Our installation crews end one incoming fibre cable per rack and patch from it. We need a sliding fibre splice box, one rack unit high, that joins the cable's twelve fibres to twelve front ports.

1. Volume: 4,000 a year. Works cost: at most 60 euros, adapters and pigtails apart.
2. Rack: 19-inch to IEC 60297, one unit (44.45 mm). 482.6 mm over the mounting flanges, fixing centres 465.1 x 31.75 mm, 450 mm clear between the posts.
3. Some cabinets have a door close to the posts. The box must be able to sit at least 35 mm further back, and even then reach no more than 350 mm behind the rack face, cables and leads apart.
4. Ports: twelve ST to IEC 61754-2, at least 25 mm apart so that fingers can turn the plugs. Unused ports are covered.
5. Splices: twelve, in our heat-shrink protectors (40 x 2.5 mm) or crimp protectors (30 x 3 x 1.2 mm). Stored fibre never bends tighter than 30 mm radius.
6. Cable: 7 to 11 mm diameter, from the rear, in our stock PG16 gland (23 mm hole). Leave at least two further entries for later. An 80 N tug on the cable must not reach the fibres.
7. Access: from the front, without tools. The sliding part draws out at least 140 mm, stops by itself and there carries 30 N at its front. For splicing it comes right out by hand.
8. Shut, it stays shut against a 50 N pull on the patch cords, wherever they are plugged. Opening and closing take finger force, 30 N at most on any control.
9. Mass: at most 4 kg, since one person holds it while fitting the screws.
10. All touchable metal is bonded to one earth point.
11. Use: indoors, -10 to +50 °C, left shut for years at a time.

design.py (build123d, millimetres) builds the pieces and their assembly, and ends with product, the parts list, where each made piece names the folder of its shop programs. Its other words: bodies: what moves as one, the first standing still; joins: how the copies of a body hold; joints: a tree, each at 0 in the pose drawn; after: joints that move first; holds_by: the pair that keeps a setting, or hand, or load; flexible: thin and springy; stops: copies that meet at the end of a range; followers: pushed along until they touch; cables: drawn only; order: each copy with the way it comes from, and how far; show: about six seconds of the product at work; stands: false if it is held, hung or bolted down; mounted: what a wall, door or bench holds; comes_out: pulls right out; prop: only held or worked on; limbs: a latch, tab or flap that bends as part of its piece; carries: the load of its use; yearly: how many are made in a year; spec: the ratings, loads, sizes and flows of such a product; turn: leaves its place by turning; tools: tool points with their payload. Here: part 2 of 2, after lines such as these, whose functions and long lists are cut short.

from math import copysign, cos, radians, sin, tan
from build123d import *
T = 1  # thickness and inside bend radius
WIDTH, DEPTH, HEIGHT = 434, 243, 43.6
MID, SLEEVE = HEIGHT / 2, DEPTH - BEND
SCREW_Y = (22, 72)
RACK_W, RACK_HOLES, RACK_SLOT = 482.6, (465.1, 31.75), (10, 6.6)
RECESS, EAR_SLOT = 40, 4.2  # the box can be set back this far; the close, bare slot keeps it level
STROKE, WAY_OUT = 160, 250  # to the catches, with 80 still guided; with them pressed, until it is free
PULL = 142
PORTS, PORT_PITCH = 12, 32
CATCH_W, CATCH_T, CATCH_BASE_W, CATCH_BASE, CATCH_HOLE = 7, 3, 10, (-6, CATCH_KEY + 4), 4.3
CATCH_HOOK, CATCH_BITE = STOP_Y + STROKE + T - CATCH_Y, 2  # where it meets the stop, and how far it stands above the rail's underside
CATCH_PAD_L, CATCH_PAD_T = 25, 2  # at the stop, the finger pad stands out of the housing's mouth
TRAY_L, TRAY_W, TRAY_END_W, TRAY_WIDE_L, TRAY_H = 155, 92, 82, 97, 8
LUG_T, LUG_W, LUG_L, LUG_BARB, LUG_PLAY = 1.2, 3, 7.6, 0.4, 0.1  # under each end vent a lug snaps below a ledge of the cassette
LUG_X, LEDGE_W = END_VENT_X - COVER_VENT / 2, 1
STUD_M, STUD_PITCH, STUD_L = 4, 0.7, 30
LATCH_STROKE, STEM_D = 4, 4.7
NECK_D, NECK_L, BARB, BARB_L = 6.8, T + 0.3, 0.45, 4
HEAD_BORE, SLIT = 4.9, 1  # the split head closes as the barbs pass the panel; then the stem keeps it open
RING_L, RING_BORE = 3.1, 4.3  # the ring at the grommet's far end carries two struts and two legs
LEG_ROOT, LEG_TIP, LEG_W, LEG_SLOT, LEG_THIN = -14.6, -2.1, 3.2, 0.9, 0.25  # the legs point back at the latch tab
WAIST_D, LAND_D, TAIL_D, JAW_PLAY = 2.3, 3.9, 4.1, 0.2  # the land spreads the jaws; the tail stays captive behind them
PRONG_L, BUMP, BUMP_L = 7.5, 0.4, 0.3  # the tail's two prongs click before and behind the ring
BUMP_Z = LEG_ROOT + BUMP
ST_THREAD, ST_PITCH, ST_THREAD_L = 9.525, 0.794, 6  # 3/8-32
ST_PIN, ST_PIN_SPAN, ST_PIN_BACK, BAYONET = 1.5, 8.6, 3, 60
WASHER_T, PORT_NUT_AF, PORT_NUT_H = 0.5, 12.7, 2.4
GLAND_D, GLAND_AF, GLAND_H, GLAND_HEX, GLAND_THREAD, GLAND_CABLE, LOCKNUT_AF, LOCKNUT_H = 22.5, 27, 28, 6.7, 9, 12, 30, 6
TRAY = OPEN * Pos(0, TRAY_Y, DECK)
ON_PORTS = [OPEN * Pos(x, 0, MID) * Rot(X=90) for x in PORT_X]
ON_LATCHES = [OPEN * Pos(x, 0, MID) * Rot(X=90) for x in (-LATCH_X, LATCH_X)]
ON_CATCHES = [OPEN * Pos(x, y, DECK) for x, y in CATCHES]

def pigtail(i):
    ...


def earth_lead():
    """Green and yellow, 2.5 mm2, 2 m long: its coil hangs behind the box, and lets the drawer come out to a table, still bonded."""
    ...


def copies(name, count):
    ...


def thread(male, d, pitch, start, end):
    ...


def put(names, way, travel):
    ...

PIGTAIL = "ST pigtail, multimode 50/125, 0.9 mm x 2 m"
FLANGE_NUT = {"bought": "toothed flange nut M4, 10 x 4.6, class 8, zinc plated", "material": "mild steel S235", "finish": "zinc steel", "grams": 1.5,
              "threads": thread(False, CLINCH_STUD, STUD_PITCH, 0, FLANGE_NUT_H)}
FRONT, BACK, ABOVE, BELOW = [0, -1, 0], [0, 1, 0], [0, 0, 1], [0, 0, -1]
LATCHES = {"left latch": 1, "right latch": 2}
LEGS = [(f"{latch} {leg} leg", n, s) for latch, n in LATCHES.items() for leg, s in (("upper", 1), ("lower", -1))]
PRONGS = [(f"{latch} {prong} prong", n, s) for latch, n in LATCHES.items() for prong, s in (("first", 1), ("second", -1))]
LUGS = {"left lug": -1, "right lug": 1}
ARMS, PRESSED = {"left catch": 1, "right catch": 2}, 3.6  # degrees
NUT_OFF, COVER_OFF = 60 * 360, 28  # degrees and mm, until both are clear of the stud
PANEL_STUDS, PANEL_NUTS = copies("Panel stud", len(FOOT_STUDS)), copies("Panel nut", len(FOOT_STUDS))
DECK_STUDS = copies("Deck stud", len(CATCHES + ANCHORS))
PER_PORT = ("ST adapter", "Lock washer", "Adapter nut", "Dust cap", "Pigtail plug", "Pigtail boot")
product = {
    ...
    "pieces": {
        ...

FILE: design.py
        "Deck stud": {"bought": "STUD M4x10"},
        "Catch nut": FLANGE_NUT,
        "Anchor washer": {"bought": "large or penny washer ISO7093 M4, 12 x 1, zinc steel", "material": "mild steel S235", "finish": "zinc steel", "grams": 0.8},
        "Anchor nut": FLANGE_NUT,
        "Earth stud": {"bought": "STUD M4x16"},
        "Earth terminal": {"bought": "bare ring terminal 2.5 mm2, M4", "material": "copper, tinned", "finish": "tin", "grams": 1.2},
        "Earth nut": FLANGE_NUT,  # behind it, the housing's stud has room for the rack's earth lead and a nut of its own
        "Nut insert": {"bought": "INSERT M4x5"},

        "Centre stud": {"bought": "weld stud M4 x 30, ISO 13918 PT, steel 4.8, copper plated", "material": "mild steel S235", "finish": "copper", "grams": 2.5,
                        "threads": thread(True, STUD_M, STUD_PITCH, 2, STUD_L)},
        "ST adapter": {"bought": "ST adapter, simplex, D-mount 3/8-32, ceramic sleeve, IEC 61754-2", "material": "brass", "finish": "nickel", "grams": 7,
                       "threads": thread(True, ST_THREAD, ST_PITCH, 0, -ST_THREAD_L)},
        "Lock washer": {"bought": "toothed lock washer 3/8, 12.7 x 0.5", "material": "spring steel", "finish": "nickel", "grams": 0.2},
        "Adapter nut": {"bought": "thin panel nut 3/8-32, hexagon 12.7, 2.4 thick, brass", "material": "brass", "finish": "nickel", "grams": 1.5,
                        "threads": thread(False, ST_THREAD, ST_PITCH, 0, PORT_NUT_H)},
        "Pigtail plug": {"bought": PIGTAIL, "material": "zinc", "finish": "nickel", "grams": 5},
        "Pigtail boot": {"bought": PIGTAIL, "material": "rubber", "finish": "black rubber", "grams": 0.5},
        "Cable gland": {"bought": "nylon screw gland PG16 with reducing seal, for cable of 6 to 12", "material": "PA6", "finish": "light grey plastic", "grams": 16, "threads": thread(True, GLAND_D, 1.41, 0, -GLAND_THREAD)},
        "Gland locknut": {"bought": "locknut PG16, nylon", "material": "PA6", "finish": "light grey plastic", "grams": 2.7, "threads": thread(False, GLAND_D, 1.41, 0, LOCKNUT_H)},
        "Bag": {"bought": "zip bag 120 x 118", "material": "LDPE", "finish": "clear", "grams": 2, "prop": True},
        "Handling notice": {"bought": "paper slip 95 x 116", "material": "card", "finish": "#e4e4f0 paint", "grams": 1, "prop": True},
        "Test report": {"bought": "paper slip 70 x 80", "material": "card", "finish": "#e4e4f0 paint", "grams": 0.5, "prop": True},
    },
    "bodies": {
        "ears": ["Ear-1", "Ear-2"],
        "housing": ["Housing-1", "Floor-1", "Earth stud-2", "Earth terminal-2", "Earth nut-2",
                    *[c for name in ("Clinch nut", "Ear washer", "Ear screw") for c in copies(name, 4)]],
        "cover": ["Cassette cover-1"],
        "thumb nut": ["Thumb nut-1", "Nut insert-1"],
        "drawer": ["Drawer pan-1", "Front panel-1", "Centre stud-1", "Cassette-1", "Cable gland-1", "Gland locknut-1", "Earth stud-1", "Earth nut-1",
                   "Earth terminal-1", "Anchor washer-1", "Anchor nut-1", *DECK_STUDS, *copies("Drawer catch", 2), *copies("Catch nut", 2),
                   "Handling notice-1", "Test report-1", *copies("Bag", 2), *copies("Splice holder", 2), *copies("Latch grommet", 2), *copies("Fibre guide", 4),
                   *PANEL_STUDS, *PANEL_NUTS, *[c for name in PER_PORT for c in copies(name, PORTS)]],
        **{f"{latch} knob": [f"Latch plunger-{n}"] for latch, n in LATCHES.items()},
    },
    "joins": [
        ["Floor-1", "Housing-1", "weld"],  # spot welds
        ["Centre stud-1", "Drawer pan-1", "weld"],  # capacitor discharge
        *[[c, "Housing-1", "press"] for c in copies("Clinch nut", 4)],  # the sheet flows into a groove of each clinch nut and stud
        *[[c, "Front panel-1", "press"] for c in PANEL_STUDS],
        *[[c, "Drawer pan-1", "press"] for c in ["Earth stud-1", *DECK_STUDS]],
        ["Earth stud-2", "Housing-1", "press"],
        ["Nut insert-1", "Thumb nut-1", "press"],  # its knurl is melted in
        *[[c, "Front panel-1", "snap"] for c in copies("Latch grommet", 2)],
        *[[c, "Cassette-1", "snap"] for c in copies("Splice holder", 2)],
        *[[c, "Drawer pan-1", "glue"] for c in copies("Fibre guide", 4)],  # by an adhesive pad
        *[[c, a, "snap"] for c, a in zip(copies("Dust cap", PORTS), copies("ST adapter", PORTS))],  # stretched over barrel and pins
        *[[c, a, "snap"] for c, a in zip(copies("Pigtail plug", PORTS), copies("ST adapter", PORTS))],  # a sprung bayonet with a detent
        *[[c, "Drawer pan-1", "rests"] for c in copies("Bag", 2)],
        ["Handling notice-1", "Bag-1", "rests"],
        ["Test report-1", "Bag-2", "rests"],
    ],
    "joints": [
        {"name": "recess", "type": "slide", "on": "ears", "moves": "housing", "at": [WIDTH / 2, SCREW_Y[0], MID], "axis": BACK, "range": [0, RECESS],
         "holds_by": ["Ear screw-1", "Ear-1"]},  # all four screws clamp, through their washers
        {"name": "drawer", "type": "slide", "on": "housing", "moves": "drawer", "at": [0, 0, T], "axis": FRONT, "range": [-PULL, WAY_OUT - PULL],
         "comes_out": True, "after": dict.fromkeys(ARMS, PRESSED)},
        *[{"name": latch, "type": "slide", "on": "drawer", "moves": f"{latch} knob", "at": list(ON_LATCHES[n - 1].position), "axis": BACK,
           "range": [-JAW_PLAY, LATCH_STROKE], "holds_by": [f"Latch grommet-{n}", f"Latch plunger-{n}"]} for latch, n in LATCHES.items()],
        {"name": "unscrew", "type": "screw", "on": "drawer", "moves": "thumb nut", "at": list(TRAY.position), "axis": ABOVE, "pitch": STUD_PITCH,
         "range": [0, NUT_OFF], "comes_out": True, "after": {"drawer": STROKE - PULL}},
        {"name": "lift", "type": "slide", "on": "drawer", "moves": "cover", "at": list(TRAY.position), "axis": ABOVE, "range": [0, COVER_OFF],
         "comes_out": True, "holds_by": "hand", "after": {"drawer": STROKE - PULL, "unscrew": NUT_OFF}},
    ],
    "limbs": [
        *[{"name": leg, "of": f"Latch grommet-{n}", "box": [[-LEG_W / 2 - 0.2, min(0, s * NECK_D), LEG_ROOT + 0.1], [LEG_W / 2 + 0.2, max(0, s * NECK_D), LEG_TIP + 0.2]],
           "at": list(ON_LATCHES[n - 1].position + (0, -LEG_ROOT, s * (RING_BORE + NECK_D) / 4)), "axis": [-s, 0, 0], "range": [0, 3.9]} for leg, n, s in LEGS],
        *[{"name": prong, "of": f"Latch plunger-{n}", "box": [[min(0, s * TAIL_D), -TAIL_D, BUMP_Z - 2], [max(0, s * TAIL_D), TAIL_D, BUMP_Z + PRONG_L - SLIT / 2]],
           "at": list(ON_LATCHES[n - 1].position + (s * (SLIT + TAIL_D) / 4, -BUMP_Z - PRONG_L, 0)), "axis": [0, 0, s], "range": [0, 2.8]} for prong, n, s in PRONGS],
        *[{"name": lug, "of": "Cassette cover-1", "box": [[s * LUG_X - 2 * LUG_T, -LUG_W / 2 - 0.2, -LUG_L - 1], [s * LUG_X + 2 * LUG_T, LUG_W / 2 + 0.2, -0.1]],
           "at": list(TRAY.position + (s * (LUG_X - LUG_T / 2), 0, TRAY_H)), "axis": [0, s, 0], "range": [0, 3.4]} for lug, s in LUGS.items()],
        *[{"name": arm, "of": f"Drawer catch-{n}", "box": [[-CATCH_W, CATCH_HOOK - CATCH_PAD_L - 1, -1], [CATCH_W, CATCH_BASE[0] - 0.1, MID]],
           "at": list(ON_CATCHES[n - 1].position + (0, CATCH_BASE[0], CATCH_T / 2)), "axis": [1, 0, 0], "range": [0, PRESSED]} for arm, n in ARMS.items()],
    ],
    "followers": [
        *[{"joint": leg, "between": [leg, f"Latch plunger-{n}"], "toward": -1} for leg, n, s in LEGS],
        *[{"joint": prong, "between": [prong, f"Latch grommet-{n}"], "toward": -1} for prong, n, s in PRONGS],
        *[{"joint": lug, "between": [lug, "Cassette-1"], "toward": -1} for lug in LUGS],
    ],
    "stops": [
        {"joint": "recess", "at": 0, "between": ["Ear screw-1", "Ear-1"]},
        {"joint": "recess", "at": RECESS, "between": ["Ear screw-2", "Ear-1"]},
        {"joint": "lift", "at": 0, "between": ["Cassette cover-1", "Cassette-1"]},
        {"joint": "drawer", "at": -PULL, "between": ["Front panel-1", "Housing-1"]},
        *[{"joint": latch, "at": -JAW_PLAY, "between": [f"Latch plunger-{n}", f"{latch} upper leg"]} for latch, n in LATCHES.items()],
        *[{"joint": latch, "at": LATCH_STROKE, "between": [f"Latch plunger-{n}", f"Latch grommet-{n}"]} for latch, n in LATCHES.items()],
    ],
    "cables": [*[pigtail(i) for i in range(PORTS)], earth_lead()],
    "order": [
        {"put": ["Housing-1"]},
        put(["Clinch nut-1", "Clinch nut-2"], [1, 0, 0], 10),
        put(["Clinch nut-3", "Clinch nut-4"], [-1, 0, 0], 10),
        put(["Earth stud-2"], FRONT, 20),
        put(["Floor-1"], BELOW, 30),  # housing, pan and panel are coated once their welds and clinch parts are in
        put(["Ear-1"], [-1, 0, 0], 20),
        put(["Ear washer-1", "Ear washer-2"], [-1, 0, 0], 15),
        put(["Ear screw-1", "Ear screw-2"], [-1, 0, 0], 15),
        put(["Ear-2"], [1, 0, 0], 20),
        put(["Ear washer-3", "Ear washer-4"], [1, 0, 0], 15),
        put(["Ear screw-3", "Ear screw-4"], [1, 0, 0], 15),
        {"group": "nut", "steps": [{"put": ["Thumb nut-1"]}, put(["Nut insert-1"], ABOVE, 10)]},
        {"group": "panel", "steps": [
            {"put": ["Front panel-1"]},
            put(PANEL_STUDS, BELOW, 12),
            put(copies("ST adapter", PORTS), FRONT, 20),
            put(copies("Lock washer", PORTS), BACK, 20),
            put(copies("Adapter nut", PORTS), BACK, 20),
            put(copies("Latch grommet", 2), FRONT, 25),
            put(copies("Latch plunger", 2), FRONT, 25),
        ]},
        {"group": "pan", "steps": [
            {"put": ["Drawer pan-1"]},
            put(["Centre stud-1"], ABOVE, 20),
            put(DECK_STUDS, BELOW, 12),
            put(["Earth stud-1"], FRONT, 20),
            put(["Earth terminal-1"], BACK, 20),
            put(["Earth nut-1"], BACK, 20),
            put(copies("Drawer catch", 2), ABOVE, 20),
            put(copies("Catch nut", 2), ABOVE, 20),
            put(["Cable gland-1"], BACK, 20),
            {"put": ["Gland locknut-1"], "path": [[0, -9, 0], [0, 0, 40]]},
            put(["Anchor washer-1"], ABOVE, 20),
            put(["Anchor nut-1"], ABOVE, 20),
            put(copies("Fibre guide", 4), ABOVE, 20),
            {"put": ["@panel"], "path": [[0, 0, -8], [0, -40, 0]]},
            put(PANEL_NUTS, ABOVE, 45),
            put(["Cassette-1"], ABOVE, 40),
            put(copies("Splice holder", 2), ABOVE, 20),
            put(["Cassette cover-1"], ABOVE, 40),
            put(["@nut"], ABOVE, 30),
            *[{**put([f"Pigtail plug-{i + 1}", f"Pigtail boot-{i + 1}"], BACK, 16), "turn": {"at": list(place.position), "axis": BACK, "angle": BAYONET}}
              for i, place in enumerate(ON_PORTS)],
            put(copies("Bag", 2), ABOVE, 20),
            put(["Handling notice-1", "Test report-1"], ABOVE, 20),
            put(copies("Dust cap", PORTS), FRONT, 15),
        ]},
        put(["@pan"], FRONT, 150),  # the catches duck under the stops
        put(["Earth terminal-2"], BACK, 20),
        put(["Earth nut-2"], BACK, 20),
    ],

    "show": [
        {"move": {"drawer": -PULL}, "seconds": 1.2},
        {"move": dict.fromkeys(LATCHES, LATCH_STROKE), "seconds": 0.6},
        {"move": dict.fromkeys(LATCHES, 0), "seconds": 0.6},
        {"move": {"drawer": STROKE - PULL}, "seconds": 1.6},
        {"move": {"unscrew": NUT_OFF}, "seconds": 1.2},
        {"move": {"lift": COVER_OFF}, "seconds": 0.8},
    ],
    "carries": [{"on": ["Drawer pan-1"], "newtons": 30}],
    "stands": False,
    "mounted": ["Ear-1", "Ear-2"],

    "spec": {
        "size": [RACK_W, None, HEIGHT],
        "grams": 3480,
        "ip": 20,
        "mates": [["Ear-1", "rack 19 1U"]],
        "swap": {"pull": FRONT, "grip": "Ear-1", "tools": True},  # the installer's four rack screws are undone; the drawer opens and comes out by hand
    },
}
